## Background
Small warehouses push picked totes on trolleys and parcels in roll containers, often over the same route. A maker of warehouse equipment wants a self-driving carrier for them. It carries totes on two open levels and tows a roll container behind it. Planned output is 50 a year.

## Goals
- Carry a 600 x 400 x 170 mm tote on each level: 25 kg on the lower, 15 kg on the upper, both 500 to 900 mm over the floor.
- Tow a container with 80 kg of goods at 0.8 m/s, up to 50° off the robot's line in bends. The coupling is rated for a 500 N pull.
- One person couples unmodified containers, without tools.
- On a stop signal at 0.8 m/s, halt within 0.4 m, also down a ramp.
- A 60 N push at foot height, from any side, stops it.
- People see from every side that it is live.
- A dead robot can be pushed away.
- One charge lasts an 8-hour shift, half of it driving.

## Constraints
- Dry indoor floors, sills to 10 mm, ramps to 5%. Only trained staff walk there.
- Container: 890 x 540 mm, about 30 kg empty, on 136 mm wheels that swivel at the coupled end. Its end rail is 25 mm wide, from 176 to 227 mm over the floor. Later types have rails up to 45 mm wide.
- Robot at most 620 mm wide, 1,250 mm high and 110 kg; train at most 2.75 m long.
- 24 V supply, at most 460 W continuous.
- Emergency stops to ISO 13850 at front and rear.
- Parts and labour under €8,000 each; tooling under €10,000 in all.
- The maker assembles, wires and tests. Within an hour's drive are foundries, moulders, machinists, sheet-metal and welding shops, printing bureaus, rubber and wire formers, platers and painters.

---

## What the train asks of two wheels

Robot, totes and loaded container come to about 240 kg: 92 + 40 + 110.

- **Climbing 5% at 0.3 m/s²:** 118 N grade + 49 N rolling + 72 N acceleration = 239 N, or 9.0 N m a wheel at 75 mm radius.
- **Stopping:** 0.4 m from 0.8 m/s needs 0.8 m/s². I take 1.0, which gives 0.32 m. Down 5% that is 240 + 118 − 49 = 309 N. The scanners' stops brake as hard, since 0.6 m/s² would take about 0.53 m. The driver is set to start them within 0.05 s of the signal: 0.32 + 0.8 × 0.05 = 0.36 m.
- **Starting against a 10 mm sill:** about 369 N, an estimate.

Grip governs here, more than power.

## Where the choices fall

| Question | Chosen | Alternative | Why it loses |
|---|---|---|---|
| Drive wheels | Sprung, mid-length, four casters | Rigid, mid-length | Front casters on a 10 mm sill lift them about 5 mm off the floor |
| | | At the rear | Front corners swing about 880 mm from the axle, not 550 |
| Motors | Upright, on right-angle gearboxes | In line with the wheels | Motor, brake and encoder are 127 mm long; arm to centre line is 124, before any gearbox |
| Towing | Clamp round the end rail | Robot under the container | Under 176 mm there is no room for two tote levels |
| Covers | Folded sheet, routed lid | Moulded shells | Their moulds exceed the tooling money |
| Scanners | Two small navigation scanners | Certified safety scanners | Too tall for the 45 mm gap, and a pair takes a large share of €8,000 |

## Keeping the drive wheels on the floor

At the foot of a 5% ramp, casters 700 mm apart leave the middle 350 × 0.05 / 2 = 8.8 mm out. Each wheel therefore trails on a 215 mm arm with ±10 mm of travel, ended by rubber stops.

The spring is squeezed from 130 to 70 mm at 3.35 N/mm: 201 N. Through the arm (× 285/215), plus the drive's own weight, it puts 330 N on each wheel. The pivot lies only 40 mm over the floor, so pull shifts little load. At an assumed friction of 0.53 the tyres hold 318 N braking and 388 N pulling. Neither case is thereby shown: 3 and 5% are spare, on a guess. At a ramp's foot, where the wheels hang 8.8 mm low, braking grip drops to about 263 N, and 1.0 m/s² asks about 277 there: a miss until friction reaches 0.56. A stiffer spring would rob the casters, which carry only 240 N when empty.

A 0.64 N m motor through 20:1 at 90% gives 11.5 N m, 20 at peak. Slipping the tyres takes 388 × 0.075 / 2 = 14.6 N m. Speed is 150 rpm, or 1.18 m/s.

Two 6204 bearings carry the axle, so hardly any wheel load reaches the gearbox. With half the loaded robot, 650 N, on one wheel and 345 N sideways at its tread, the outer bearing sees (650 × 39 + 345 × 75) / 20 = 2.6 kN, against a static rating of about 6.5 kN.

## A coupling that asks nothing of the container

A lip lies on the container's deck, a padded jaw stands before the rail, and a hook swings up behind it. Seven turns of a tommy screw, worked from above, close the hook. A spindle in the hook is set once to the rail's width, from 20 to 50 mm.

The yaw pin stands 870 mm behind the axle. At about 590 the container would just clear the bumper at 60°; 870 leaves 576 mm between body and container for a person and the rear controls. Yaw stops at ±60°. A 120 mm link on a ball and a pin, ±25° each, lets the container ride 50 mm high or low.

At 60°, 500 N pulls 433 N sideways. If each tow arm bends alone, half of that over 488 mm on a section of about 1,900 mm³ gives under 60 MPa.

## Touch, sight and light in one gap

The bumper is a ring on four rubber mounts, 20 N/mm together. About 35 N, 30 for the rubber and 5 for the switch, moves it 1.5 mm and opens one of four switches. Six mounts would ask 50 N, and a slanting 60 N at a corner gives only 42 N each way. The sides reach down to 23 mm, as low as the end edges; if they ended at 47, a foot would meet the fixed skirts, which sense nothing. The price is that a jolt of about 9 m/s² opens a switch too: 35 N on a ring of 4 kg. Between ring and body lies a 45 mm gap. It holds scanners at two opposite corners, for a view all round, and blue light strips behind acrylic guides.

## Materials at fifty a year

| Pieces | Material | Process, and what it asks |
|---|---|---|
| Chassis | S235 tube and plate, DC01 sheet | Sawn, laser-cut, bent, welded; ledges for fillet welds |
| Swing arms, drawbar, hook | S355 | Laser-cut flat outlines; bores finished afterwards |
| Axles, pivot pins | C45 | Turned; shoulders and clip grooves |
| Hubs, bearing housings | 6061-T6 | Turned in two chuckings |
| Yaw block | 6061-T6 | Milled from both sides; the eye is bored from a third |
| Upper frame, tow arms | 6063-T6 slotted profile | Sawn, most cores tapped M8; no welding jig |
| Panels, decks, bumper caps | 5052-H32, 2 and 3 mm | Laser-cut, folded or rolled; notches at flanges |
| Lid, bezel | ABS | Routed from plate on both sides |
| Grilles, camera pedestal | PA12 | Nylon powder printing; no tool |
| Tyres | TPU | Moulded on the hub |

Gearmotors, casters, battery, scanners, computer, switchgear, release cable and ball joint are bought.

## Power, leads and a dead robot

The battery holds 25.2 V × 40 Ah = 1,008 Wh; a shift at about 105 W takes 840. It sits low behind the axle and charges with the main switch off.

Power leads run in a duct on the right rail, most signals in one on the left; the rear scanner's lead shares the right one. Motor leads and brake-release sheaths hang in loops to the swing arms. A T-handle at the rear pulls both brake levers and locks with a quarter turn.

## Putting it together and getting back in

1. Weld the chassis; fit casters and complete drives.
2. Fit skirts, mounts, switches, bumper and battery.
3. Lower on the upper frame; add tow arms, door, electronics, fans, lid and decks.
4. Close the panels. The rear panel goes on before the crossbar, which would block it.
5. Fit crossbar and coupling.

Four screws free a bumper side, six an end cap. For a wheel change the robot stands on blocks and the droop nut comes off.

## Check against the brief

| Target | Verdict |
|---|---|
| Totes, 500 to 900 mm | Met: decks at 586 and 816, 187 mm clear between for 170, and at least 647 × 535 mm of deck for 600 × 400 |
| 25 and 15 kg | To be tested |
| Tow 80 kg at 0.8 m/s | Met by calculation on the straight, which takes 9.0 of the 11.5 N m a wheel, and 0.8 of the 1.18 m/s; missed in bends, where it slows to 0.4 m/s; grip to be tested |
| 500 N, 50° | Angle met: 60°; pull to be tested |
| Unmodified containers, no tools, rails to 45 mm | Met for one rail width at a time, up to 50 mm; missed where widths change, since resetting the spindle takes a key and a spanner; whether one person manages alone is to be tested |
| Stop in 0.4 m | 0.32 m calculated for stop buttons and bumper, reaction time not counted, for which 0.1 s is left, and 0.36 m for the scanners with their 0.05 s; down 5% only 3% of grip is spare, and at a ramp's foot it falls short, so the tyres must change; to be tested |
| 60 N push | Met by calculation: about 35 N on the ring, 44 at a side's rear end, from 23 mm over the floor on all sides. A slanting 60 N at a corner gives 42 N each way, which is enough, but rubber 5 Shore harder would ask about 41, so the mounts must be picked by stiffness; to be tested, above all at corners, and on sills for false stops |
| Live light; pushing when dead | Provided; to be tested |
| 8 hours | Met by calculation with a new battery, 840 of 1,008 Wh; below 83% of its capacity it falls short, so settle when it is replaced, or fit a larger one; to be tested |
| Sills 10 mm, ramps 5% | Travel just enough for each alone: a sill under a drive wheel uses all 10 mm, a ramp's foot or crest 8.8; a sill on a crest takes 18.8, a miss; that, and the sill start, to be tested |
| Width, height, train | Met: 558 of 620, 1,127 of 1,250 and 2,441 of 2,750 mm |
| 110 kg | Budget 80, sum of pieces about 92; to be weighed |
| 460 W at 24 V | About 360 W: 190 W at the wheels through gear and motor losses, plus electronics and brakes; to be tested |
| ISO 13850 stops | Red buttons stand on lid and rear panel, each with a yellow collar and, since the 34 mm button hides that, a yellow 44 mm ring round it; the rear one misses the standard's 600 mm over the floor, at 480; circuit to be tested |
| €8,000 and €10,000 | Not costed; folded sheet, profile, routed lid and small scanners serve it |

Weak spots:

- The scanners are not certified for detecting people.
- The bumper can absorb creeping speed, not 0.8 m/s. What lies below the scanners' plane can be hit hard.
- Empty, about 42 N sideways at the lid (240 × 184 / 1,048) lifts two casters. If the robot weighs only 80 kg, the casters keep just 125 N, and the spring nuts must be reset.
- Wet floors and 1:12 ramps are outside its range.

Still to be done. The model below shows none of it yet, and all of it holds up its release:

1. Build a certified safety scanner into the front at ankle height, wired to the safety relay; backwards, only creep. It is too tall for the 45 mm gap, so find its place. Cost it.
2. Choose a grippier tyre compound by pull tests, with a friction well over 0.56.
3. Give the arms ±19 mm, with springs to suit: the present ones would lose 84 of their 201 N, and longer, softer ones need room.
4. Find by a tilt test what low ballast it needs when someone leans on the lid; 18 kg are left, but cost grip.
5. Let the spindle be set by hand, with a knob on it and wings on its nut; work out how both stay locked in the hook.
6. Ask the buyer whether 0.4 m/s in bends will do.
7. Move the rear stop button above 600 mm, for instance onto a rear post.
8. Cost parts, labour and tooling, with the tyre mould and the die for the side bumpers.

design.py (build123d, millimetres) builds the pieces and their assembly, and ends with product, the parts list, where each made piece names the folder of its shop programs. Its other words: bodies: what moves as one, the first standing still; joins: how the copies of a body hold; joints: a tree, each at 0 in the pose drawn; stops: copies that meet at the end of a range; couples: gears, screws, belts and cables; followers: pushed along until they touch; rolls: how it runs on the floor; springs: their two ends; cables: drawn only; order: each copy with the way it comes from, and how far; show: about six seconds of the product at work; along: threaded on before the wire is fixed; carries: the load of its use; yearly: how many are made in a year; spec: the ratings, loads, sizes and flows of such a product; drives: what moves each axis; tools: tool points with their payload; unit: two parts of one bought reducer or screw. Part 1 of 5:

FILE: design.py
"""Its front is -y, its left +x."""

import math

from build123d import *


SIDES = (1, -1)
LEFT, RIGHT, BACK, AHEAD, UP, DOWN = (1, 0, 0), (-1, 0, 0), (0, 1, 0), (0, -1, 0), (0, 0, 1), (0, 0, -1)
CLEAR = {3: 3.4, 4: 4.5, 5: 5.5, 6: 6.6, 8: 9, 10: 11}  # clearance holes, ISO 273 medium
PITCH = {3: 0.5, 4: 0.7, 5: 0.8, 6: 1, 8: 1.25, 10: 1.5}
SINK_D = 9  # countersink for ISO 10642 M4
STANDOFF_D, CLINCH_D, WELD_NUT_HOLE = 4.2, 5.4, 10.5  # holes for self-clinching M3 standoffs and M4 nuts, and for DIN 929 M8
LEAD_IN = 0.5  # chamfer on bores and spigots
BUSH_PRESS = 0.05  # plain bushes are this much over their H7 seats

# White body
HALF_W, HALF_L = 270, 480
BODY_Z, DECK_Z, SHELF_Z, TOWER_Z = 156, 586, 816, 1016
TOWER_BACK, TOWER_R, WRAP_Y = -200, 35, 420
TOWER_Y, TOWER_L = (TOWER_BACK - HALF_L) / 2, TOWER_BACK + HALF_L
SKIN, PLATE, SEAM = 2, 3, 0.5
INNER_W, INNER_L = HALF_W - SKIN, HALF_L - SKIN
DOOR_W, DOOR_H, DOOR_Z, DOOR_GAP = 400, 490, 624, 1.2
DOOR_RIM = 15
LOCK_X, LOCK_D, LOCK_FLATS = 168, 19, 16
VENT_W, VENT_H, VENT_T, VENT_Y, VENT_ZS = 105, 80, 2, -365, (435, 843)
VENT_SLOTS, VENT_PITCH, VENT_SLOT_L, VENT_SLOT_H = 5, 14.5, 94, 6
VENT_HOLE_W, VENT_HOLE_H, VENT_SPIGOT = 98, 72, 1.5  # the spigot stays inside the shell's wall, which slides over the posts
STRAP_SLOT_L, STRAP_SLOT_W, STRAP_SLOT_X, STRAP_SLOT_YS, STRAP_SLOT_REAR = 232, 14, 226, (-25, 305), 436

# Rows of panel screws
LOW_ROW_Z, RAIL_ZS, POST_ROW_ZS, TOP_ROW_Z, LINTEL_Z = 171, (264, 514), (388, 668, 948), 1000, 891
FRONT_ROW_X, WRAP_ROW_Y = 173, 441
SIDE_ROW_YS, SIDE_LOW_YS, TOWER_LOW_YS = (-172, 110, 392), (-132, 132, 392), (-357, -220)
REAR_ROW_ZS, DECK_ROW_YS = (320, 460), (-160, 124, 408)

# Lid and what stands on it
LID_H, LID_EDGE = 32, 22
LID_Z = TOWER_Z + LID_H
LID_TOP, LID_RIM, LID_BOSS_D, LID_BOSS_X, LID_BOSS_YS = 6, 16, 14, 195, (-425, -245)
BEZEL_W, BEZEL_H, BEZEL_R, BEZEL_PROUD, BEZEL_BACK_R = 308, 82, 18, 4, 5
BEZEL_D = BEZEL_PROUD + LID_EDGE
BEZEL_PLAY = 0.2  # on each side in the lid's notch, paint included; the bezel is cemented by its bare back
LID_NOTCH_W = BEZEL_W + 2 * BEZEL_PLAY
WINDOW_W, WINDOW_H, WINDOW_R, WINDOW_T = 294, 68, 12, 3
GAUGE_X, GAUGE_W, GAUGE_H, GAUGE_DROP, LENS_D, LENS_DROP = -96, 50, 28, -1, 16, 5
MODULE_FACE, CAMERA_MODULE, MODULE_RIM, MODULE_R, WIRE_HOLE = 5, 32, 4, 3, 8
MODULE_SCREWS, MODULE_PILOT, TAPPING_PILOT = ((-136, 0), (-42, 0), (28, 0)), 14, 2.3
SCREEN_W, SCREEN_L, SCREEN_R, SCREEN_Y, SCREEN_GLASS, SCREEN_RIM, SCREEN_PLAY = 240, 156, 6, -310, 2, 7, 0.3
SCREEN_DEPTH, SCREEN_HOLES = 16, (75, 75)  # VESA 75
PEDESTAL_W, PEDESTAL_L, PEDESTAL_H, PEDESTAL_Y = 46, 80, 36, -444
PEDESTAL_WALL, PEDESTAL_SCREWS, CAMERA_LEAD = 3, ((-13, 4), (13, 4)), (4, 19)
PLUG_HOLE = 19  # passes a moulded USB-A plug, 16 x 8
CAMERA_W, CAMERA_H, CAMERA_D, CAMERA_FOOT, CAMERA_Y = 106, 33, 33, 10, -462
AERIAL_L, AERIAL_D, AERIAL_X, AERIAL_Y = 96, 8, -10, -414
STOP_X, STOP_Y, STOP_HOLE = 138, -402, 22.3  # 22.3: IEC 60947-5-1 panel hole
REAR_CONTROLS = {"stop": (150, 480), "reset": (80, 480), "switch": (-150, 480), "charge": (-80, 480), "release": (0, 420)}  # x and z

# Silver base
BASE_W, BASE_L, BASE_Z, BASE_TOP = 279, 495, 47, 109
BASE_FRONT_R, BASE_REAR_R, BASE_FRONT_SEAM, BASE_REAR_SEAM, BASE_EDGE = 52, 28, -385, 430, 2
GUIDE_X, GUIDE_Y, GUIDE_W, GUIDE_H, GUIDE_R = 257, 450, 23, 22, 30
GUIDE_SEAM, GUIDE_SIDE_END, GUIDE_END = 385, 415, 212
EDGE_W, EDGE_H, EDGE_R, EDGE_FRONT_END, EDGE_REAR_END, SKIRT_Z = 16, 24, 6, -393, 436, 20
SCANNER_X, SCANNER_Y, SCANNER_D, SCANNER_H = 240, 446, 41, 35
SCANNER_FEET = 12.7

# The silver base is the contact bumper: two end caps and two sides, screwed into a ring that floats on four rubber mounts, 20 N/mm together.
# A push of 35 N from any side moves it 1.5 and opens one of four switches. The gap walls stop it 1 short of bezel, lock, cameras and vent grilles.
END_TRAVEL, SIDE_TRAVEL = 10, 6
MOUNT_D, MOUNT_H, MOUNT_STUD, MOUNT_TAP, MOUNT_XS, MOUNT_Y = 15, 20, 10, 6, (-180, 0, 180), 462
MOUNT_END, MOUNT_BOSS, MOUNT_BRACKET_W = 2, 7, 30
MOUNT_Z, MOUNT_RUBBER = BASE_TOP - PLATE - MOUNT_H, MOUNT_H - MOUNT_END
SPLICE_L, SPLICE_LEG, SPLICE_SCREW_X, SPLICE_SCREW_YS = 64, 18, 265, (-24, -8, 8, 24)  # the angle under each seam
SWITCH_Z, SIDE_SWITCH_Y, SWITCH_GAP, SWITCH_NECK, SWITCH_NUT_H = 64, -100, 15, 12, 3
PLUNGER_D, PLUNGER_PLAY, PLUNGER_TRAVEL = 7, 0.5, 10.5
END_SWITCH_Y = BASE_L - SKIN - SWITCH_GAP

# Chassis
TUBE, TUBE_WALL, TUBE_R, CHASSIS_X, CHASSIS_Y, CHASSIS_Z = 25, 2, 3, 260, 445, 100
MID_RAIL_Y, BAY_RAIL_Y = 110, 270
CROSS_RAIL_YS = (TUBE / 2 - CHASSIS_Y, -BAY_RAIL_Y, MID_RAIL_Y, BAY_RAIL_Y, CHASSIS_Y - TUBE / 2)
CASTER_PLATE, PLATE_INSET = 4, 10
PLATE_Z = CHASSIS_Z + CASTER_PLATE
CASTER_X, CASTER_Y, CASTER_D, CASTER_TRAIL, CASTER_HOLES = 184, 350, 75, 30, (60, 80)
PILLAR_D, PILLAR_H, PILLARS = 16, 50, ((205, 280), (CASTER_X, 400))
WALL_X, WALL_Y, WALL_T, WALL_R, STRIP_Z, STRIP_LEAD_Y = 226, 415, 1.5, 2.5, 118, -200
SKIRT_SCREW_YS, TUBE_HOLE = (-300, 0, 300), 6  # takes an M4 rivet nut, or vents a tube for welding
BATTERY_W, BATTERY_L, BATTERY_H, BATTERY_Z, TERMINAL_X, TERMINAL_Y = 330, 128, 170, 42, 130, -40
TERMINAL_H, TERMINAL_TAP, EYE_T, EYE_REACH, TERMINAL_WASHER_T = 8, 14, 1.5, 30, 2
FUSE_W, FUSE_H, FUSE_AT, FUSE_BAR_T, FUSE_STUD, BOOT_WALL = 22, 18, 30, 3, 35, 1.5
BATTERY_Y = (MID_RAIL_Y + BAY_RAIL_Y) / 2
TRAY_T, TRAY_W, TRAY_EAR, STRAP_W, STRAP_PAD, STRAP_GAP, STRAP_Y = 2, 338, 30, 30, 6, 4, 10
HITCH_BRACKET_W, HITCH_BRACKET_L, HITCH_BRACKET_Y, HITCH_BRACKET_T, HITCH_BOLT_PITCH = 160, 120, 340, 4, 84

# Drives
WHEEL_D, WHEEL_W, TRACK, RIM_D, RIM_WALL = 150, 40, 400, 134, 5
AXLE_Z = WHEEL_D / 2
HUB_DISH, HUB_L, HUB_HOLES, HUB_HOLE_D, HUB_HOLE_R = 14, 23, 6, 25, 38
ARM_X, ARM_T, ARM_L, ARM_HUB_R, ARM_EYE_R, WHEEL_TRAVEL = 124, 8, 215, 44, 22, 10  # for indoor floors: sills to 10, grades to 5%
PIVOT_Z = 40  # low, so that the pull takes little load off the casters, and a reamer passes under the chassis rails
ARM_DROP = AXLE_Z - PIVOT_Z
SWING = round(math.degrees(WHEEL_TRAVEL / ARM_L), 1)
FLANGE, SPIGOT_D, BOLT_CIRCLE, SHAFT_D, SHAFT_L, SHAFT_KEY = 60, 50, 70, 14, 30, 5  # frame size 60 servo flange
RATIO, GEAR_REACH, GEAR_NECK, MOTOR_L, BRAKE_L, ENCODER_L = 20, 84, 55, 75, 30, 22
BEARING_D, BEARING_OD, BEARING_W, SPACER_W = 20, 47, 14, 6  # 6204
HOUSING_L, HOUSING_D, HOUSING_FLANGE_D, HOUSING_FLANGE_T, HOUSING_BORE, HOUSING_SPIGOT = 60, 58, 84, 8, 41, 4
CLIP_GROOVE_D, CLIP_GROOVE_W = 49.5, 1.85  # DIN 472, 47 bore
COLLAR_D, COLLAR_L, AXLE_L, WHEEL_KEY, WHEEL_KEY_L, WHEEL_CAP_D, WHEEL_CAP_T = 27, 26, 88, 6, 18, 30, 4
HOUSING_X = ARM_X + ARM_T
BEARING_X = ARM_X + SHAFT_L
HUB_X = (TRACK - WHEEL_W) / 2 + HUB_DISH
PIVOT_D, BUSH_OD, BOSS_D, BOSS_L, BOSS_X, LUG_T, LUG_R, END_PLAY = 16, 18, 28, 86, 112, 6, 17, 0.3
BUSH_FLANGE = 1
LUG_XS = (BOSS_X - BUSH_FLANGE - END_PLAY - LUG_T, BOSS_X + BOSS_L + BUSH_FLANGE + END_PLAY)
SPRING_X, SPRING_Y, SPRING_OD, SPRING_WIRE, SPRING_COILS, SPRING_FREE, SPRING_FITTED = 153, 70, 30, 3, 12.5, 130, 70
SEAT_W, SEAT_L, SEAT_T, SPRING_CAP_T, SPRING_SPIGOT, STOP_TRAVEL, DROOP_T = 42, 36, 6, 4, 6, 13, 8
SPRING_BRACKET_T, SPRING_BRACKET_W, SPRING_BRACKET_Z = 5, 46, 183
SEAT_SLOT_W, SEAT_SLOT_L = 12, 17
SPRING_Z = AXLE_Z + SEAT_T

# Hand release of the brakes: a handle in the rear panel pulls the lever of each through a sheathed cable
LEVER_UP, LEVER_L, LEVER_R, LEVER_H, LEVER_PIN, LEVER_SWING, RELEASE_STROKE = 7, 70, 29.2, 8, 4, 10, 12
ANCHOR_W, ANCHOR_FOOT, ANCHOR_Z, ADJUSTER_L, ADJUSTER_HEAD, RELEASE_DEPTH = 24, 107, 252, 20, 12, 60

# Upper frame of slotted profile, 8 mm slots and M8 cores
PROFILE, SHELF_RAIL_H, PROFILE_R = 30, 40, 2
SLOT_W, SLOT_LIP, SLOT_ROOM, SLOT_DEPTH, CORE_D, CORE_TAP, BOLT_SEAT_D = 8.2, 2, 17, 9, 6.8, 24, 14
BOLT_SEAT = PROFILE / 2 - SLOT_DEPTH
POST_X, POST_Y = INNER_W - PROFILE / 2, INNER_L - PROFILE / 2
BAY_X = INNER_W - PROFILE
TOWER_POST_YS, DOOR_POST_X = (-407, -270), 217
FLOOR_Z = PLATE_Z + PILLAR_H + PLATE
TOWER_POST_L, REAR_POST_L = TOWER_Z - PLATE - FLOOR_Z, SHELF_Z - PLATE - FLOOR_Z
RAIL_FROM, RAIL_TO = TOWER_POST_YS[1] + PROFILE / 2, INNER_L - PROFILE
DECK_RAIL_Z, SHELF_RAIL_Z = DECK_Z - PLATE - PROFILE / 2, SHELF_Z - PLATE - SHELF_RAIL_H / 2
DECK_CROSS_YS = (TOWER_BACK - SKIN - PROFILE / 2, 200)
FLOOR_RIM, RELIEF = 30, 3
HINGE_X, HINGE_Y, HINGE_ZS, HINGE_T, HINGE_NOSE, HINGE_PIN, DOOR_LUG_T = -182, -472, (440, 808), 12, 5.5, 6, 6
DOOR_STOP_Z, DOOR_LUG_HOLE = 700, HINGE_PIN + 0.3

# Electrics in the tower
PANEL_Y, PANEL_Z, PANEL_H, PANEL_RIM, PANEL_SCREW_ZS = -300, 581, 418, 45, (410, 750)
DRIVER_AT, COMPUTER_AT, BOARD_AT, SPEAKER_AT, DIN_Z, DIN_L = (0, 473), (-85, 738), (115, 738), (160, 473), 596, 464  # x and z
DRIVER_HOLES, COMPUTER_HOLES, BOARD_HOLES, SPEAKER_HOLES, DIN_HOLES = (140, 60), (196, 90), (92, 72), (42, 42), (-180, 0, 180)
DRIVER_W, DRIVER_H, COMPUTER_W, COMPUTER_H = 125, 85, 180, 125
BOARD_W, BOARD_H, BOARD_R, BOARD_T, BOARD_STANDOFF = 100, 80, 3, 1.6, 10
RAIL_UNITS = {  # x, width, height and depth
    "Charge fuse": (-219, 18, 80, 60), "Charge relay": (-199, 18, 90, 65), "Fuse block": (-161, 54, 85, 60),
    "Contactor": (-109, 45, 75, 85), "Second contactor": (-62, 45, 75, 85),
    "Precharge relay": (-28, 18, 90, 65), "Safety relay": (6, 45, 99, 105), "Regulator": (57, 52, 90, 58), "Converter": (111, 52, 90, 58),
    "Router": (155, 32, 90, 78), "Inertial sensor": (191, 36, 60, 40)}
BOARD_PLUGS = {  # middle of each keyed socket on the motion board
    "supply": (-35, -30), "driver": (-21, -30), "sensor": (-4, -30), "speaker": (12, -30), "right light": (24, -30), "left light": (35, -30),
    "computer": (-33, 30), "watchdog": (-16, 32), "right fan": (24, 30), "left fan": (35, 30), "battery": (-26, 4.5)}
FAN, FAN_T, FAN_HOLES, FAN_Y, GUARD_T, FAN_PLATE_H, FILTER_T = 80, 25, 71.5, -340, 1.6, 104, 8
MOTOR_LEADS = ((8, 40), (4, 28), (4, 52))  # diameter and x of the motor, brake and encoder cables
LEAD_CLAMP, LEAD_CLAMP_Z, LEAD_CLAMP_X, LEAD_CLAMP_SEAT = 16, 388, 66, 3  # above the door's sill, and 34 under the driver for the cores to fan out
DUCT_W, DUCT_H, DUCT_WALL, DUCT_FROM, DUCT_TO = 25, 25, 1.5, -190, 340

# Hitch
TOW_Z, TOW_BAR_Y, TOW_BAR_L, END_CAP_T = 231, 735, 460, 2
TOW_ARM_X, TOW_ARM_FROM = 55, 280
TOW_EDGE_L, TOW_EDGE_H, TOW_EDGE_D, TOW_EDGE_X, TOW_LEAD_X, TOW_LEAD_HOLE = 150, 20, 25, 150, 90, 6  # safety edges behind the crossbar
TONGUE_T, TONGUE_BOLT_YS, TONGUE_NOSE_R, TONGUE_SLOT_L, TONGUE_SLOT_W = 8, (650, 695), 16, 125, 60
TONGUE_Z = TOW_Z - PROFILE / 2
YAW_Y, YAW, YAW_LIMIT, PITCH_LIMIT, ROLL_LIMIT = 870, 53, 60, 25, 4.5
YAW_PIN, YAW_BUSH_OD, YAW_EAR, YAW_TAIL_W, CLEVIS_GAP, CLEVIS_T, CLEVIS_R = 12, 14, 48, 16, 35, 5, 13
CLEVIS_Z = TONGUE_Z - TONGUE_T - CLEVIS_GAP
STOP_POST_D, STOP_POST_YS, BUFFER_D, BUFFER_BORE, BUFFER_L = 16, (-42, -68), 22, 15.5, 30  # ahead of the yaw pin; the nearer post wears the buffer
PITCH_AT, PITCH_PIN, PITCH_BUSH_OD, NOSE = 40, 10, 12, 10.6
BALL_D, BALL_W, BALL_RING_D, BALL_RING_W = 19, 14, 22, 10.5  # spherical plain bearing ISO 12240-1 K 10
BALL_EYE_W, BALL_EYE_NOSE = 11.5, 16
# On a ball and a pin, the link lets the container lean, and ride 50 higher or lower: the foot or crest of a 5% ramp takes 33, which leaves 17 for containers that differ.
LINK_L, LINK_W, LINK_H = 120, 40, 30
JAW_W, JAW_T, JAW_H, JAW_PAD = 460, 8, 50, 2

# The coupling closes round the container's base rail: lip above, jaw before, hook under and behind it. Slack, it still hangs on the lip and pulls by the hook.
DRAWBAR_W, DRAWBAR_FROM, DRAWBAR_TOP, JAW_SCREW_ZS = 25, 112, 206, (204, 218)
LIP_L, LIP_T, LIP_RAMP_L, LIP_RAMP_H = 26, 12, 14, 8  # the container's deck lifts the lip by its ramp
HOOK_PIVOT_Y, HOOK_PIVOT_Z, HOOK_PIN, HOOK_PIN_HOLE, HOOK_W, HOOK_R, HOOK_TAIL, HOOK_ROOF, HOOK_PLAY = 142, 168, 8, 8.2, 15, 10, 27, 180, 0.5
HOOK_AT, HOOK_T, HOOK_H, HOOK_GAP, CLAMP_Z, CLAMP_LEVER = 248, 16, 32, 4, 194, 20  # takes base rails 20 to 50 wide and up to 54 high

# Without a container the coupling parks itself. Two springs of 34 N carry its 2.2 N m, so that the link lies level; a ball detent of 1.1 N m holds the drawbar
# in line with the link, and another the yaw block straight ahead. For an empty run the hook is screwed shut, and lies 23 over the scanners' plane.
PARK_X, PARK_OD, PARK_WIRE, PARK_ANCHOR_Y, PARK_GROOVE_D = 28, 11, 1.4, 122, 4
YOKE_Y, YOKE_REACH, YOKE_SET, YOKE_SPACER_H, YOKE_TAP = 23, 44, 3, 15, 13
DETENT_R, DETENT_L, DETENT_BALL, DETENT_STROKE, DETENT_GAP, DETENT_SEAT, DETENT_SEAT_L = 20, 16, 4.5, 1.5, 0.5, 3.5, 3

# Roll container
CAGE_AT, CAGE_L, CAGE_W, CAGE_H, CAGE_BASE_Z, CAGE_DECK_Z, CAGE_TUBE, CAGE_BEND = 186, 890, 540, 1460, 176, 227, 25, 90
CAGE_BAR_ZS, CAGE_SLEEVE_ZS, CAGE_TIE_Z, CAGE_WIRE = (511, 813, 1142), (450, 896, 1300), 1238, 8
CAGE_WHEEL_D, CAGE_WHEEL_W, CAGE_HUB_D, CAGE_CASTER_X, CAGE_CASTER_INSET, CAGE_TRAIL, CAGE_SWIVEL = 136, 34, 108, 222, 62, 42, 25
PARCEL = (480, 380, 340)


# ---------------------------------------------------------------- places

def at(x, y, z, way=UP, along=None):
    """A place whose z axis points that way, and whose x axis lies along the other."""
    return Plane((x, y, z), x_dir=along or (UP if way[2] == 0 else LEFT), z_dir=way).location


def sunk(places, depth):
    return [p * Pos(0, 0, -depth) for p in places]


def seen_from(origin, places):
    return [origin.inverse() * p for p in places]


def corners(across, along):
    return [(a * across / 2, b * along / 2) for a in SIDES for b in SIDES]


def on_sides(x, y, z, along=UP):
    """Two places that face outward, left and right."""
    return [at(s * x, y, z, (s, 0, 0), along) for s in SIDES]


def on_panel(x, z, out=0):
    return at(x, PANEL_Y - out, z, AHEAD, LEFT)


def pattern_on_panel(centre, holes, out=0):
    return [on_panel(centre[0] + u, centre[1] + v, out) for u, v in corners(*holes)]


TURNED = (Location(), Rot(0, 0, 180))
FLANGE_HOLES = corners(*2 * [BOLT_CIRCLE / math.sqrt(2)])
SHELL_AT = Pos(0, TOWER_Y, BODY_Z)
REAR_AT = Pos(0, HALF_L, BODY_Z)
FLOOR_AT = Pos(0, 0, FLOOR_Z - PLATE)
CAP_AT = Pos(0, TOWER_Y, TOWER_Z)
BACK_AT = at(0, TOWER_BACK, DECK_Z, AHEAD, LEFT)
DOOR_AT = at(0, -HALF_L, DOOR_Z, AHEAD, LEFT)
BEZEL_AT = at(0, -HALF_L - BEZEL_PROUD, LID_Z - BEZEL_H / 2, AHEAD, LEFT)
PANEL_AT = on_panel(0, PANEL_Z)
PEDESTAL_AT = Pos(0, PEDESTAL_Y, LID_Z)
HITCH = Pos(0, YAW_Y, 0) * Rot(0, 0, YAW)  # +y runs back along the drawbar
CAGE = HITCH * Pos(0, CAGE_AT + CAGE_L / 2, 0)
SCANNERS = [Pos(SCANNER_X, -SCANNER_Y, FLOOR_Z - PLATE) * Rot(0, 0, 135), Pos(-SCANNER_X, SCANNER_Y, FLOOR_Z - PLATE) * Rot(0, 0, 45)]
CASTERS = [Pos(x, y, CHASSIS_Z) for x, y in corners(2 * CASTER_X, 2 * CASTER_Y)]
MOTORS = [Pos(s * (ARM_X - GEAR_REACH), 0, AXLE_Z + GEAR_NECK) for s in SIDES]
BUMPER_BRACKETS = [turn * Pos(x, MOUNT_Y, MOUNT_Z) for turn in TURNED for x in MOUNT_XS]
MOUNTS = [p for p in BUMPER_BRACKETS if abs(p.position.X) > 1]  # the middle brackets hold only the end switches
SPLICES = [at(s * (BASE_W - SKIN), y, BASE_TOP - PLATE, UP, (s, 0, 0)) for y in (BASE_FRONT_SEAM, BASE_REAR_SEAM) for s in SIDES]
SWITCHES = [at(0, s * END_SWITCH_Y, SWITCH_Z, (0, s, 0), LEFT) for s in SIDES] + on_sides(CHASSIS_X + SKIN, SIDE_SWITCH_Y, SWITCH_Z, BACK)
FANS = on_sides(BAY_X - SKIN, FAN_Y, VENT_ZS[1])
VENTS = [p for z in VENT_ZS for p in on_sides(HALF_W, VENT_Y, z, BACK)]
CONTROLS = {name: at(x, HALF_L, z, BACK, RIGHT) for name, (x, z) in REAR_CONTROLS.items()}
STOPS = [Pos(STOP_X, STOP_Y, LID_Z), CONTROLS["stop"]]
POSTS = [(s * POST_X, y) for y in TOWER_POST_YS for s in SIDES] + [(s * DOOR_POST_X, -POST_Y) for s in SIDES]
PILLAR_XY = [p for x, y in PILLARS for p in corners(2 * x, 2 * y)]

# Screws: those of a NUT list go into slot nuts, whose x axis lies along the slot; those of a TAP list go into a clinch nut, rivet nut or tapped plate
SHELL_NUT = [p for y in TOWER_POST_YS for z in POST_ROW_ZS for p in on_sides(HALF_W, y, z)] + [at(k * FRONT_ROW_X, -HALF_L, LINTEL_Z, AHEAD, LEFT) for k in (-1, 0, 1)]
SHELL_FLOOR_TAP = ([p for y in TOWER_LOW_YS for p in on_sides(HALF_W, y, LOW_ROW_Z)] + [at(k * FRONT_ROW_X, -HALF_L, LOW_ROW_Z, AHEAD) for k in (-1, 0, 1)]
                   + [at(0, -HALF_L, RAIL_ZS[0], AHEAD)])
SHELL_CAP_TAP = [at(s * FRONT_ROW_X, -HALF_L, TOP_ROW_Z, AHEAD) for s in SIDES]
SIDE_NUT = [p for y in SIDE_ROW_YS for z in RAIL_ZS for p in on_sides(HALF_W, y, z, BACK)]
SIDE_TAP = [p for y in SIDE_LOW_YS for p in on_sides(HALF_W, y, LOW_ROW_Z)]
REAR_NUT = [p for z in RAIL_ZS for p in on_sides(HALF_W, WRAP_ROW_Y, z, BACK)] + [at(s * POST_X, HALF_L, z, BACK) for z in REAR_ROW_ZS for s in SIDES]
REAR_TAP = on_sides(HALF_W, WRAP_ROW_Y, LOW_ROW_Z) + [at(s * FRONT_ROW_X, HALF_L, LOW_ROW_Z, BACK) for s in SIDES]
BACK_NUT = [at(s * FRONT_ROW_X, TOWER_BACK, DECK_RAIL_Z, BACK, LEFT) for s in SIDES]
BACK_TAP = [at(k * FRONT_ROW_X, TOWER_BACK, TOP_ROW_Z, BACK) for k in (-1, 0, 1)]
PANEL_NUT = [p for z in PANEL_SCREW_ZS for p in on_sides(SKIN - BAY_X, TOWER_POST_YS[1], z)]
FAN_NUT = [p for y in TOWER_POST_YS for p in on_sides(SKIN - BAY_X, y, VENT_ZS[1])]
DOOR_STOP_NUT = [at(DOOR_POST_X - PROFILE / 2 - SKIN, -POST_Y, DOOR_STOP_Z, RIGHT)]
DECK_NUT, SHELF_NUT = ([at(s * POST_X, y, z, UP, BACK) for y in DECK_ROW_YS for s in SIDES] for z in (DECK_Z, SHELF_Z))
SKIRT_TAP = [p for y in SKIRT_SCREW_YS for p in on_sides(CHASSIS_X + SKIN, y, CHASSIS_Z - TUBE / 2)]
DIN_TAP = [on_panel(x, DIN_Z, 1) for x in DIN_HOLES]
UNIT_TAP = pattern_on_panel(DRIVER_AT, DRIVER_HOLES, PLATE) + pattern_on_panel(COMPUTER_AT, COMPUTER_HOLES, PLATE) + pattern_on_panel(SPEAKER_AT, SPEAKER_HOLES, PLATE)
FLOOR_TAP, CAP_TAP = SHELL_FLOOR_TAP + SIDE_TAP + REAR_TAP, SHELL_CAP_TAP + BACK_TAP
LEAD_CLAMP_TAP = [on_panel(s * LEAD_CLAMP_X, LEAD_CLAMP_Z, 2 * LEAD_CLAMP - LEAD_CLAMP_SEAT) for s in SIDES]
MOUNT_SCREWS = sunk(MOUNTS, MOUNT_Z - BASE_TOP)
SPLICE_SCREWS = [Pos(s * SPLICE_SCREW_X, seam + y, BASE_TOP) for seam in (BASE_FRONT_SEAM, BASE_REAR_SEAM) for y in SPLICE_SCREW_YS for s in SIDES]
SCREEN_SCREWS = [at(u, SCREEN_Y + v, LID_Z - SCREEN_DEPTH - SKIN, DOWN) for u, v in corners(*SCREEN_HOLES)]
LID_SCREWS = [at(s * LID_BOSS_X, y, TOWER_Z - PLATE, DOWN) for y in LID_BOSS_YS for s in SIDES]
CASTER_BOLTS = [c * at(u, v, -PLATE, DOWN) for c in CASTERS for u, v in corners(*CASTER_HOLES)]
SCANNER_SCREWS = [p * Pos(s * SCANNER_FEET, 0, PLATE) for p in SCANNERS for s in SIDES]
HITCH_BOLTS = [Pos(x, HITCH_BRACKET_Y + y, TOW_Z + BOLT_SEAT) for x, y in corners(2 * TOW_ARM_X, HITCH_BOLT_PITCH)]
TONGUE_BOLTS = [at(s * TOW_ARM_X, y, TONGUE_Z - TONGUE_T, DOWN, BACK) for y in TONGUE_BOLT_YS for s in SIDES]


# ---------------------------------------------------------------- sketches that several pieces share

def strip(points, t, r):
    """The section of a bent sheet: its outer face runs through the points, the metal lies to the left, and r is the inner radius."""
    points = [Vector(*p) for p in points]
    ways = [(b - a).normalized() for a, b in zip(points, points[1:])]
    lefts = [Vector(-w.Y, w.X) for w in ways]
    inner = [p + (a + b) * (t / (1 + a.dot(b))) for p, a, b in zip(points, lefts[:1] + lefts, lefts + lefts[-1:])]
    turns_left = [a.cross(b).Z > 0 for a, b in zip(ways, ways[1:])]
    with BuildSketch() as section:
        with BuildLine():
            Polyline(*points, *inner[::-1], close=True)
        make_face()
        for p, q, left in zip(points[1:], inner[1:], turns_left):
            for corner, radius in ((p, r + t * left), (q, r + t * (not left))):
                fillet(section.vertices().sort_by_distance(corner)[0], radius)
    return section.sketch


def tower_plan(inset=0, back=0):
    """The tower seen from above, about its middle: round front corners, square rear ones."""
    with BuildSketch() as plan:
        with Locations((0, (inset - back) / 2)):
            Rectangle(2 * (HALF_W - inset), TOWER_L - inset - back)
        fillet(plan.vertices().group_by(Axis.Y)[0], TOWER_R - inset)
    return plan.sketch


def rounded_plan(w, h, r):
    with BuildSketch() as plan:
        RectangleRounded(w, h, r)
    return plan.sketch


def u_plan(half_w, leg, r):
    """A plate with its two corners at y = 0 rounded, reaching to y = leg."""
    with BuildSketch() as plan:
        Rectangle(2 * half_w, leg, align=(Align.CENTER, Align.MIN))
        fillet(plan.vertices().group_by(Axis.Y)[0], r)
    return plan.sketch


def fold(edge, length, height, t):
    """For a flange at an edge (x along it, y into the plate, z the way it rises): the notch that frees it, and its section."""
    root = 2.5 * t
    with BuildSketch() as notch:
        Rectangle(length + 2 * RELIEF, 2 * root)
    return edge * notch.sketch, edge * Plane.YZ.location * strip([(0, height), (0, 0), (root, 0)], t, t)


def profile_section(height=PROFILE):
    """Slotted profile, series 30: four 8 mm T-slots, a core to tap M8, four corner voids."""
    with BuildSketch() as section:
        RectangleRounded(PROFILE, height, PROFILE_R)
        Circle(CORE_D / 2, mode=Mode.SUBTRACT)
        half = [(SLOT_W / 2, 1), (SLOT_W / 2, -SLOT_LIP), (SLOT_ROOM / 2, -SLOT_LIP), (SLOT_ROOM / 2, -5.2), (4.7, -SLOT_DEPTH)]
        for turn, face in ((0, height), (90, PROFILE), (180, height), (270, PROFILE)):
            with Locations(Rot(0, 0, turn) * Pos(0, face / 2)):
                Polygon(*[(-u, v) for u, v in half], *half[::-1], align=None, mode=Mode.SUBTRACT)
        void = height / 2 - 11.4
        with Locations(*corners(23.4, height - 3 - void)):
            RectangleRounded(3.6, void, 0.8, mode=Mode.SUBTRACT)
    return section.sketch


def profile(length, height=PROFILE, tapped=True, bolts=()):
    """A cut length along z, its cores tapped M8; bolts are counterbored cross holes from +x."""
    with BuildPart() as part:
        extrude(profile_section(height), length)
        if tapped:
            with Locations(at(0, 0, length), at(0, 0, 0, DOWN)):
                Hole(4, CORE_TAP)
        for z in bolts:
            with Locations(at(PROFILE / 2, 0, z, LEFT)):
                CounterBoreHole(CLEAR[8] / 2, BOLT_SEAT_D / 2, SLOT_DEPTH, PROFILE)
    return part.part


def turned(*outline):
    """A round piece about z, from its half section in radius and height."""
    with BuildPart() as part:
        with BuildSketch(Plane.XZ):
            with BuildLine():
                Polyline(*outline, close=True)
            make_face()
        revolve(axis=Axis.Z)
    return part.part


def ring(outer, inner, height):
    with BuildPart() as part:
        with BuildSketch():
            Circle(outer / 2)
            Circle(inner / 2, mode=Mode.SUBTRACT)
        extrude(amount=height)
    return part.part


ON_BASE = (Align.CENTER, Align.CENTER, Align.MIN)
HANGING = (Align.CENTER, Align.CENTER, Align.MAX)


# ---------------------------------------------------------------- white body

def make_tower_shell():
    back, front = TOWER_L / 2, -TOWER_L / 2
    with BuildPart() as part:
        extrude(strip([(-HALF_W, back), (-HALF_W, front), (HALF_W, front), (HALF_W, back)], SKIN, TOWER_R - SKIN), TOWER_Z - BODY_Z, dir=UP)
        with BuildSketch(*seen_from(SHELL_AT, [DOOR_AT])):
            RectangleRounded(DOOR_W + 2 * DOOR_GAP, DOOR_H + 2 * DOOR_GAP, 1)
            with Locations((0, LID_Z - BEZEL_H / 2 - DOOR_Z)):
                RectangleRounded(BEZEL_W + 2 * SEAM, BEZEL_H + 2 * SEAM, BEZEL_R + SEAM)
        extrude(amount=-SKIN, mode=Mode.SUBTRACT)
        with BuildSketch(*seen_from(SHELL_AT, VENTS)):
            RectangleRounded(VENT_HOLE_W, VENT_HOLE_H, 2)
        extrude(amount=-SKIN, mode=Mode.SUBTRACT)
        with Locations(*seen_from(SHELL_AT, SHELL_NUT + SHELL_FLOOR_TAP + SHELL_CAP_TAP)):
            Hole(CLEAR[4] / 2, SKIN)
    return part.part


def make_side_panel():
    """x runs back from the axle, y up from the lower edge."""
    with BuildPart() as part:
        with BuildSketch():
            with Locations((TOWER_BACK + SEAM, 0)):
                Rectangle(WRAP_Y - TOWER_BACK - 2 * SEAM, DECK_Z - BODY_Z, align=Align.MIN)
            with Locations(*[(p.position.Y, p.position.Z - BODY_Z) for p in SIDE_NUT + SIDE_TAP if p.position.X > 0]):
                Circle(CLEAR[4] / 2, mode=Mode.SUBTRACT)
        extrude(amount=SKIN)
    return part.part


def make_rear_panel():
    leg, height = WRAP_Y - HALF_L, DECK_Z - BODY_Z
    rim = 2 * (BAY_X - RELIEF - 1)
    with BuildPart() as part:
        extrude(strip([(HALF_W, leg), (HALF_W, 0), (-HALF_W, 0), (-HALF_W, leg)], SKIN, SKIN), height, dir=UP)
        notch, section = fold(at(0, 0, height, AHEAD, RIGHT), rim, PROFILE + SKIN, SKIN)  # the rim behind the deck
        extrude(notch, SKIN, both=True, mode=Mode.SUBTRACT)
        extrude(section, rim / 2, both=True)
        with BuildSketch(Plane.XZ):  # ways for the tow arms
            with Locations(*[(s * TOW_ARM_X, TOW_Z - BODY_Z) for s in SIDES]):
                RectangleRounded(PROFILE + 3, PROFILE + 3, 2)
        extrude(amount=SKIN, mode=Mode.SUBTRACT)
        with Locations(*seen_from(REAR_AT, CONTROLS.values())):
            Hole(STOP_HOLE / 2, SKIN)
        with Locations(*seen_from(REAR_AT, REAR_NUT + REAR_TAP)):
            Hole(CLEAR[4] / 2, SKIN)
    return part.part


def make_tower_back():
    with BuildPart() as part:
        with BuildSketch():
            Rectangle(2 * (INNER_W - SEAM), TOWER_Z - DECK_Z, align=(Align.CENTER, Align.MIN))
            Rectangle(2 * (BAY_X - SEAM), PROFILE + PLATE, align=(Align.CENTER, Align.MAX))
            with Locations(*[(s * POST_X, SHELF_RAIL_Z - DECK_Z) for s in SIDES]):
                Rectangle(PROFILE + 2 * SEAM, SHELF_RAIL_H + 2 * SEAM, mode=Mode.SUBTRACT)
        extrude(amount=SKIN)
        with Locations(*seen_from(BACK_AT, BACK_NUT + BACK_TAP)):
            Hole(CLEAR[4] / 2, SKIN)
    return part.part


def lock_hole(play=0):
    with BuildSketch() as hole:  # the double-D hole of a 19 mm cam lock
        Circle((LOCK_D + play) / 2)
        Rectangle(LOCK_FLATS + play, 2 * LOCK_D, mode=Mode.INTERSECT)
    return hole.sketch


def make_door():
    top = DOOR_H / 2
    with BuildPart() as part:
        extrude(Plane.YZ * strip([(-top, -DOOR_RIM), (-top, 0), (top, 0), (top, -DOOR_RIM)][::-1], SKIN, SKIN), DOOR_W / 2, both=True)
        extrude(Pos(LOCK_X, 0) * lock_hole(0.3), SKIN, both=True, mode=Mode.SUBTRACT)
    return part.part


def load_plate(to, rear_slot):
    """Deck or shelf, with five slots for straps; y as on the robot."""
    with BuildPart() as part:
        with BuildSketch():
            with Locations((0, TOWER_BACK + SEAM)):
                RectangleRounded(2 * (INNER_W - SEAM), to - TOWER_BACK - SEAM, 2, align=(Align.CENTER, Align.MIN))
            with Locations(*[(s * STRAP_SLOT_X, y) for y in STRAP_SLOT_YS for s in SIDES]):
                SlotOverall(STRAP_SLOT_L, STRAP_SLOT_W, rotation=90, mode=Mode.SUBTRACT)
            add(rear_slot, mode=Mode.SUBTRACT)
        extrude(amount=PLATE)
        with Locations(*[(p.position.X, p.position.Y, PLATE) for p in DECK_NUT]):
            CounterSinkHole(CLEAR[4] / 2, SINK_D / 2, PLATE, 90)
    return part.part


def make_deck():  # its rear slot is open to the edge: the rear panel's folded rim closes it, and takes the strap
    return load_plate(RAIL_TO - SEAM, Pos(0, RAIL_TO) * rounded_plan(STRAP_SLOT_L, 2 * STRAP_SLOT_W, STRAP_SLOT_W / 2))


def make_shelf():
    return load_plate(INNER_L, Pos(0, STRAP_SLOT_REAR) * SlotOverall(STRAP_SLOT_L, STRAP_SLOT_W))


def make_vent_grille():
    with BuildPart() as part:
        with BuildSketch():
            RectangleRounded(VENT_W, VENT_H, 3)
        extrude(amount=VENT_T)
        chamfer(part.edges().group_by(Axis.Z)[-1], 1)
        with BuildSketch():  # lies in the shell's opening
            RectangleRounded(VENT_HOLE_W - SEAM, VENT_HOLE_H - SEAM, 2)
        extrude(amount=-VENT_SPIGOT)
        with BuildSketch():
            with GridLocations(0, VENT_PITCH, 1, VENT_SLOTS):
                RectangleRounded(VENT_SLOT_L, VENT_SLOT_H, 1.5)
        extrude(amount=VENT_T, both=True, mode=Mode.SUBTRACT)
    return part.part


# ---------------------------------------------------------------- lid

def lid_room():
    with BuildSketch() as room:
        add(tower_plan(LID_RIM, LID_RIM))
        with Locations((0, -TOWER_L / 2)):
            Rectangle(BEZEL_W + 20, 2 * (LID_EDGE + 8), mode=Mode.SUBTRACT)
        fillet([v for v in room.vertices() if abs(v.X) < BEZEL_W / 2 + 11 or v.Y > 0], 6)
        with Locations((0, LID_EDGE - TOWER_L / 2)):
            RectangleRounded(BEZEL_W - 16, 28, 6)  # opens the back of the bezel
        with Locations(*[(p.position.X, p.position.Y - TOWER_Y) for p in LID_SCREWS]):
            Circle(LID_BOSS_D / 2, mode=Mode.SUBTRACT)
    return room.sketch


LID_RECESS_D, LID_RECESS_H, INSERT_D, INSERT_HOLE = 18, 6, 5, 12  # over the post screws, and for M4 inserts
PEDESTAL_WIRES = (-4, 21, 30)  # x and y from the pedestal's middle, and diameter


def screen_outline(margin):
    return Pos(0, SCREEN_Y - TOWER_Y) * rounded_plan(SCREEN_W + 2 * margin, SCREEN_L + 2 * margin, SCREEN_R)


def make_lid():
    with BuildPart() as part:
        extrude(tower_plan(), LID_H)
        fillet(part.edges().group_by(Axis.Z)[-1], LID_EDGE)
        extrude(lid_room(), LID_H - LID_TOP, dir=UP, mode=Mode.SUBTRACT)
        with BuildSketch():
            with Locations((0, -TOWER_L / 2)):
                RectangleRounded(LID_NOTCH_W, 2 * LID_EDGE, BEZEL_BACK_R)
            add(screen_outline(-SCREEN_RIM))
            with Locations((STOP_X, STOP_Y - TOWER_Y)):
                Circle(STOP_HOLE / 2)
            with Locations((PEDESTAL_WIRES[0], PEDESTAL_Y + PEDESTAL_WIRES[1] - TOWER_Y)):
                Circle(PEDESTAL_WIRES[2] / 2)
            with Locations(*[(u, PEDESTAL_Y + v - TOWER_Y) for u, v in PEDESTAL_SCREWS]):
                Circle(CLEAR[3] / 2)
        extrude(amount=LID_H, mode=Mode.SUBTRACT)
        with BuildSketch(Plane.XY.offset(LID_H)):
            add(screen_outline(SCREEN_PLAY))
        extrude(amount=-SCREEN_GLASS, mode=Mode.SUBTRACT)
        with Locations(*[(x, y - TOWER_Y) for x, y in POSTS]):
            Hole(LID_RECESS_D / 2, LID_RECESS_H)
        with Locations(*[(p.position.X, p.position.Y - TOWER_Y) for p in LID_SCREWS]):
            Hole(INSERT_D / 2, INSERT_HOLE)
    return part.part


MODULES = ((GAUGE_X, -GAUGE_DROP, GAUGE_W + 2 * MODULE_RIM, GAUGE_H + 2 * MODULE_RIM), (0, -LENS_DROP, CAMERA_MODULE, CAMERA_MODULE))  # x, y, width, height


def bezel_outline():
    with BuildSketch() as outline:
        Rectangle(BEZEL_W, BEZEL_H)
        fillet(outline.vertices().group_by(Axis.Y)[0], BEZEL_R)
    return outline.sketch


def bezel_seats():
    """The pockets for the window and for the two modules behind it, 0.2 larger all round."""
    return [Pos(x, y) * rounded_plan(w + 0.4, h + 0.4, r + 0.2) for x, y, w, h, r in [(0, 0, WINDOW_W, WINDOW_H, WINDOW_R)] + [(*m, MODULE_R) for m in MODULES]]


def bezel_openings():  # for the gauge's face and the lens
    return [Pos(*m[:2]) * rounded_plan(w + 2, h + 2, MODULE_R + 0.2) for m, (w, h) in zip(MODULES, ((GAUGE_W, GAUGE_H), (LENS_D, LENS_D)))]


def make_bezel():
    window, *modules = bezel_seats()
    with BuildPart() as part:
        extrude(bezel_outline(), BEZEL_D, dir=DOWN)
        rear = part.edges().group_by(Axis.Z)[0]
        fillet(rear - rear.sort_by(Axis.Y)[-1:], BEZEL_BACK_R)
        extrude(window, WINDOW_T, dir=DOWN, mode=Mode.SUBTRACT)
        for seat, opening in zip(modules, bezel_openings()):  # gauge and camera go in from behind
            extrude(Pos(0, 0, -MODULE_FACE) * seat, BEZEL_D, dir=DOWN, mode=Mode.SUBTRACT)
            extrude(opening, MODULE_FACE, dir=DOWN, mode=Mode.SUBTRACT)
        with Locations(*[at(x, y, -BEZEL_D, DOWN) for x, y in MODULE_SCREWS]):
            Hole(TAPPING_PILOT / 2, MODULE_PILOT)
    return part.part


def make_module_plate():  # holds gauge and camera in the bezel
    (left, _), _, (right, _) = MODULE_SCREWS
    with BuildPart() as part:
        with BuildSketch():
            with Locations(((left + right) / 2, 0)):
                RectangleRounded(right - left + 12, 40, 4)
            with Locations(*MODULE_SCREWS):
                Circle(CLEAR[3] / 2, mode=Mode.SUBTRACT)
            with Locations(*[(x, y / 2) for x, y, w, h in MODULES]):
                Circle(11, mode=Mode.SUBTRACT)  # passes the plug
        extrude(amount=SKIN)
    return part.part


def make_screen_clamp():  # its legs bear on the lid from below
    x, leg = SCREEN_W / 2, SCREEN_DEPTH - LID_TOP + SKIN
    with BuildPart() as part:
        extrude(Plane.XZ * strip([(-x, leg), (-x, 0), (x, 0), (x, leg)], SKIN, SKIN), SCREEN_HOLES[1] / 2 + 10, both=True)
        with BuildSketch():
            RectangleRounded(SCREEN_W - 60, SCREEN_HOLES[1] - 20, 8)
            with Locations(*corners(*SCREEN_HOLES)):
                Circle(CLEAR[4] / 2)
        extrude(amount=SKIN, mode=Mode.SUBTRACT)
    return part.part


def make_window():
    with BuildPart() as part:
        with BuildSketch():
            RectangleRounded(WINDOW_W, WINDOW_H, WINDOW_R)
            with Locations(MODULES[0][:2]):
                RectangleRounded(GAUGE_W + 0.4, GAUGE_H + 0.4, 1.5, mode=Mode.SUBTRACT)
            with Locations(MODULES[1][:2]):
                Circle(LENS_D / 2 + 0.2, mode=Mode.SUBTRACT)
        extrude(amount=WINDOW_T)
    return part.part


def make_camera_pedestal():
    with BuildPart() as part:
        with BuildSketch():
            RectangleRounded(PEDESTAL_W, PEDESTAL_L, 2)
        extrude(amount=PEDESTAL_H)
        with BuildSketch():  # hollow, with two screw bosses
            RectangleRounded(PEDESTAL_W - 2 * PEDESTAL_WALL, PEDESTAL_L - 2 * PEDESTAL_WALL, 2)
            with Locations(*[(u * 1.25, v) for u, v in PEDESTAL_SCREWS]):
                SlotOverall(15, 8, mode=Mode.SUBTRACT)
        extrude(amount=PEDESTAL_H - PEDESTAL_WALL, mode=Mode.SUBTRACT)
        with Locations(*PEDESTAL_SCREWS):
            Hole(TAPPING_PILOT / 2, 12)
        with Locations((0, CAMERA_Y - PEDESTAL_Y, PEDESTAL_H), (AERIAL_X, AERIAL_Y - PEDESTAL_Y, PEDESTAL_H)):
            Hole(3.3, PEDESTAL_WALL)  # tripod screw and SMA socket
        with Locations((*CAMERA_LEAD, PEDESTAL_H)):
            Hole(PLUG_HOLE / 2, PEDESTAL_WALL)
    return part.part


# ---------------------------------------------------------------- silver base

FRONT_LEG, REAR_LEG = BASE_L + BASE_FRONT_SEAM, BASE_L - BASE_REAR_SEAM
SIDE_BUMPER_L = BASE_REAR_SEAM - BASE_FRONT_SEAM
LEDGE_W, LEDGE_L = BASE_W - WALL_X - SIDE_TRAVEL, BASE_L - WALL_Y - END_TRAVEL
FRONT_EDGE_LEG, REAR_EDGE_LEG = BASE_L + EDGE_FRONT_END, BASE_L - EDGE_REAR_END

def bumper_band(leg, r):
    with BuildPart() as part:
        extrude(strip([(-BASE_W, leg), (-BASE_W, 0), (BASE_W, 0), (BASE_W, leg)], SKIN, r - SKIN), BASE_TOP - PLATE - BASE_Z, dir=UP)
    return part.part


def bumper_ledge(leg, r):
    with BuildPart() as part:
        with BuildSketch():
            add(u_plan(BASE_W, max(leg, LEDGE_L), r))
            with Locations((0, LEDGE_L)):
                RectangleRounded(2 * (BASE_W - LEDGE_W), 2 * leg, 3, align=(Align.CENTER, Align.MIN), mode=Mode.SUBTRACT)
            with Locations(*[(s * BASE_W, leg) for s in SIDES]):
                Rectangle(2 * LEDGE_W, leg, align=(Align.CENTER, Align.MIN), mode=Mode.SUBTRACT)
        extrude(amount=PLATE)
        top = part.edges().group_by(Axis.Z)[-1]
        fillet([e for e in top if e.center().Y < leg - 1 and (abs(e.center().X) > WALL_X + 10 or e.center().Y < 1)], BASE_EDGE)
        seam_screws = [(s * SPLICE_SCREW_X, leg + y, PLATE) for y in SPLICE_SCREW_YS if y < 0 for s in SIDES]
        with Locations(*[(x, BASE_L - MOUNT_Y, PLATE) for x in MOUNT_XS if x], *seam_screws):
            CounterSinkHole(CLEAR[4] / 2, SINK_D / 2, PLATE, 90)
    return part.part


def make_front_band():
    return bumper_band(FRONT_LEG, BASE_FRONT_R)


def make_rear_band():
    return bumper_band(REAR_LEG, BASE_REAR_R)


def make_front_ledge():
    return bumper_ledge(FRONT_LEG, BASE_FRONT_R)


def make_rear_ledge():
    return bumper_ledge(REAR_LEG, BASE_REAR_R)


def bumper_angle():
    with BuildSketch() as section:
        Rectangle(LEDGE_W, PLATE, align=Align.MAX)
        Rectangle(SKIN, BASE_TOP - BASE_Z + EDGE_H, align=Align.MAX)  # as low as the safety edges of the ends
        fillet(section.vertices().sort_by_distance((0, 0))[0], BASE_EDGE)
    return section.sketch


SIDE_BUMPER_Y = (BASE_FRONT_SEAM + BASE_REAR_SEAM) / 2


def make_side_bumper():
    """Its origin is the middle of its outer top edge; it lies along y with its ledge toward -x."""
    with BuildPart() as part:
        extrude(Plane.XZ * bumper_angle(), SIDE_BUMPER_L / 2, both=True)
        with Locations(*[(SPLICE_SCREW_X - BASE_W, s * (SIDE_BUMPER_L / 2 + y)) for y in SPLICE_SCREW_YS if y < 0 for s in SIDES]):
            CounterSinkHole(CLEAR[4] / 2, SINK_D / 2, PLATE, 90)
    return part.part


def make_seam_angle():  # backs ledge and band across a seam; with its four screws out, a side comes off sideways, and with the mounts' too, a cap endways
    with BuildPart() as part:
        extrude(Plane.XZ * strip([(0, -SPLICE_LEG), (0, 0), (-SPLICE_LEG, 0)], PLATE, PLATE), SPLICE_L / 2, both=True)
        with Locations(*[(SPLICE_SCREW_X + SKIN - BASE_W, y) for y in SPLICE_SCREW_YS]):
            Hole(2, PLATE)
    return part.part


def make_skirt():
    room = END_TRAVEL + 2  # for the safety edges, which move with the bumper
    with BuildPart() as part:
        with BuildSketch():
            with Locations((EDGE_FRONT_END + room, 0)):
                RectangleRounded(EDGE_REAR_END - EDGE_FRONT_END - 2 * room, CHASSIS_Z - 2 - SKIRT_Z, 2, align=Align.MIN)
            with Locations(*[(y, CHASSIS_Z - TUBE / 2 - SKIRT_Z) for y in SKIRT_SCREW_YS]):
                Circle(CLEAR[4] / 2, mode=Mode.SUBTRACT)
            with Locations((SIDE_SWITCH_Y, SWITCH_Z - SKIRT_Z)):
                Circle((SWITCH_NECK + SEAM) / 2, mode=Mode.SUBTRACT)
        extrude(amount=SKIN)
    return part.part


GUIDE_SIDE_L = GUIDE_SEAM + GUIDE_SIDE_END - 1


def guide_section():
    """A wedge whose toe is at x = 0; the light enters at its upright back."""
    with BuildSketch() as section:
        Polygon((0, 0), (GUIDE_W, 0), (GUIDE_W, GUIDE_H), (GUIDE_H - 1, GUIDE_H), (0, 1), align=None)
    return section.sketch


def make_side_light_guide():
    with BuildPart() as part:
        extrude(Plane.XZ * guide_section(), GUIDE_SIDE_L, dir=BACK)
    return part.part


def make_end_light_guide():
    """Its origin is the centre of its corner."""
    with BuildPart() as part:
        along_side = Plane.XZ * Pos(-GUIDE_R, 0) * guide_section()
        extrude(along_side, GUIDE_Y - GUIDE_R - GUIDE_SEAM, dir=BACK)
        revolve(along_side, Axis.Z, 90)
        extrude(Rot(0, 0, 90) * along_side, GUIDE_X - GUIDE_R + GUIDE_END, dir=LEFT)
    return part.part


def bumper_sole(leg, r):  # welded inside the band's foot, it stiffens the cap and carries the safety edge
    with BuildPart() as part:
        with BuildSketch():
            with Locations((0, SKIN)):
                add(u_plan(BASE_W - SKIN, leg - SKIN, r - SKIN))
            with Locations((0, SKIN + EDGE_W)):
                add(u_plan(BASE_W - SKIN - EDGE_W, leg, r - SKIN - EDGE_W), mode=Mode.SUBTRACT)
        extrude(amount=PLATE)
    return part.part


def make_front_sole():
    return bumper_sole(FRONT_EDGE_LEG, BASE_FRONT_R)


def make_rear_sole():
    return bumper_sole(REAR_EDGE_LEG, BASE_REAR_R)


def safety_edge(leg, r):
    """A strip of sponge rubber under the sole: it cushions a toe, and moves the whole ring by it."""
    inset = SKIN + EDGE_W / 2
    x = BASE_W - inset
    with BuildPart() as part:
        with BuildLine():
            FilletPolyline((-x, leg), (-x, inset), (x, inset), (x, leg), radius=r - inset)
        with BuildSketch(Plane.XZ.offset(-leg)) as section:
            with Locations((-x, 0)):
                Rectangle(EDGE_W, EDGE_H, align=(Align.CENTER, Align.MAX))
            fillet(section.vertices().group_by(Axis.Y)[0], EDGE_R)
        sweep()
    return part.part


def make_front_safety_edge():
    return safety_edge(FRONT_EDGE_LEG, BASE_FRONT_R)


def make_rear_safety_edge():
    return safety_edge(REAR_EDGE_LEG, BASE_REAR_R)


def make_bumper_bracket():  # about the foot of its rubber mount; its lip holds an end switch
    lip, switch = END_SWITCH_Y - MOUNT_Y, SWITCH_Z - MOUNT_Z
    with BuildPart() as part:
        extrude(Plane.YZ * strip([(lip, switch - SWITCH_NECK), (lip, 0), (CHASSIS_Y - MOUNT_Y, 0)], SKIN, SKIN), MOUNT_BRACKET_W / 2, both=True)
        Hole(CLEAR[4] / 2, SKIN)
        with Locations(at(0, lip, switch, BACK)):
            Hole((SWITCH_NECK + SEAM) / 2, SKIN)
    return part.part


def make_mount_foot():  # the steel end of a rubber mount that carries its stud
    r, boss = MOUNT_D / 2, MOUNT_BOSS / 2
    return turned((0, -MOUNT_STUD), (2, -MOUNT_STUD), (2, 0), (r, 0), (r, MOUNT_END), (boss, MOUNT_END), (boss, 2 * MOUNT_END), (0, 2 * MOUNT_END))


def make_bumper_mount():
    r, boss, floor = MOUNT_D / 2, MOUNT_BOSS / 2, MOUNT_H - MOUNT_TAP - 1
    return turned((0, 2 * MOUNT_END), (boss, 2 * MOUNT_END), (boss, MOUNT_END), (r, MOUNT_END), (r, MOUNT_RUBBER), (boss, MOUNT_RUBBER), (boss, floor), (0, floor))


def make_mount_head():  # the tapped steel end that is bonded into the rubber
    r, boss, floor = MOUNT_D / 2, MOUNT_BOSS / 2, MOUNT_H - MOUNT_TAP
    return turned((0, floor - 1), (boss, floor - 1), (boss, MOUNT_RUBBER), (r, MOUNT_RUBBER), (r, MOUNT_H), (2, MOUNT_H), (2, floor), (0, floor))


PLUNGER_TIP, SWITCH_SHOULDER, PLUNGER_COLLAR = SWITCH_GAP - PLUNGER_PLAY, -8, 2
SWITCH_MOUTH, SWITCH_BODY = PLUNGER_TIP - PLUNGER_TRAVEL, (49, 17.5, 24)


def make_bumper_switch():  # z = 0 is the outer face of the sheet that its two nuts grip
    with BuildPart() as part:
        with Locations((0, 0, SWITCH_SHOULDER)):
            Box(*SWITCH_BODY, align=HANGING)
            Cylinder(SWITCH_NECK / 2, SWITCH_MOUTH - SWITCH_SHOULDER, align=ON_BASE)
            Cylinder(PLUNGER_D / 2 + 0.05, SWITCH_MOUTH - SWITCH_SHOULDER, align=ON_BASE, mode=Mode.SUBTRACT)
            Cylinder(PLUNGER_D / 2 + 1.1, PLUNGER_COLLAR + PLUNGER_TRAVEL, align=HANGING, mode=Mode.SUBTRACT)
    return part.part


def make_switch_plunger():
    r, foot = PLUNGER_D / 2, SWITCH_SHOULDER - PLUNGER_COLLAR
    return turned((0, foot), (r + 1, foot), (r + 1, SWITCH_SHOULDER), (r, SWITCH_SHOULDER), (r, PLUNGER_TIP - 1), (r - 1, PLUNGER_TIP), (0, PLUNGER_TIP))


def make_light_strip():
    with BuildPart() as part:
        x, y = WALL_X + 1.5, WALL_Y + 1.5
        extrude(strip([(-x, GUIDE_SIDE_END - 10), (-x, -y), (GUIDE_END, -y)], 1.5, WALL_R + WALL_T), 10, dir=UP)
        with Locations(at(-WALL_X, STRIP_LEAD_Y, 5, LEFT)):
            Box(10, 12, BUSHING_BEAD, align=HANGING, mode=Mode.SUBTRACT)  # its tape is left out where the lead comes in
    return part.part


BUSHING_BEAD = 0.8


def wire_bushing(sheet, hole):  # its bead snaps behind the sheet
    r = hole / 2
    return turned((2.5, -sheet - BUSHING_BEAD), (r - 0.2, -sheet - BUSHING_BEAD), (r + 0.7, -sheet), (r, -sheet), (r, 0), (r + 2, 0), (r + 2, 1), (2.5, 1))


def split_bushing(sheet):  # goes round a lead whose plug has passed the hole
    with BuildPart() as part:
        add(wire_bushing(sheet, PLUG_HOLE))
        Box(PLUG_HOLE, 0.4, 4 * sheet, align=(Align.MIN, Align.CENTER, Align.CENTER), mode=Mode.SUBTRACT)
    return part.part


def make_scanner():
    with BuildPart() as part:
        with Locations((0, 0, -5)):
            Cylinder(SCANNER_D / 2, 14, align=HANGING)
            Cylinder(SCANNER_D / 2 - 1.5, SCANNER_H - 5, align=HANGING)
        fillet(part.edges().group_by(Axis.Z)[0], 3)
        with Locations(*[(s * SCANNER_FEET, 0) for s in SIDES]):
            Cylinder(3.5, 5, align=HANGING)
            Hole(1.5, 8)
    return part.part
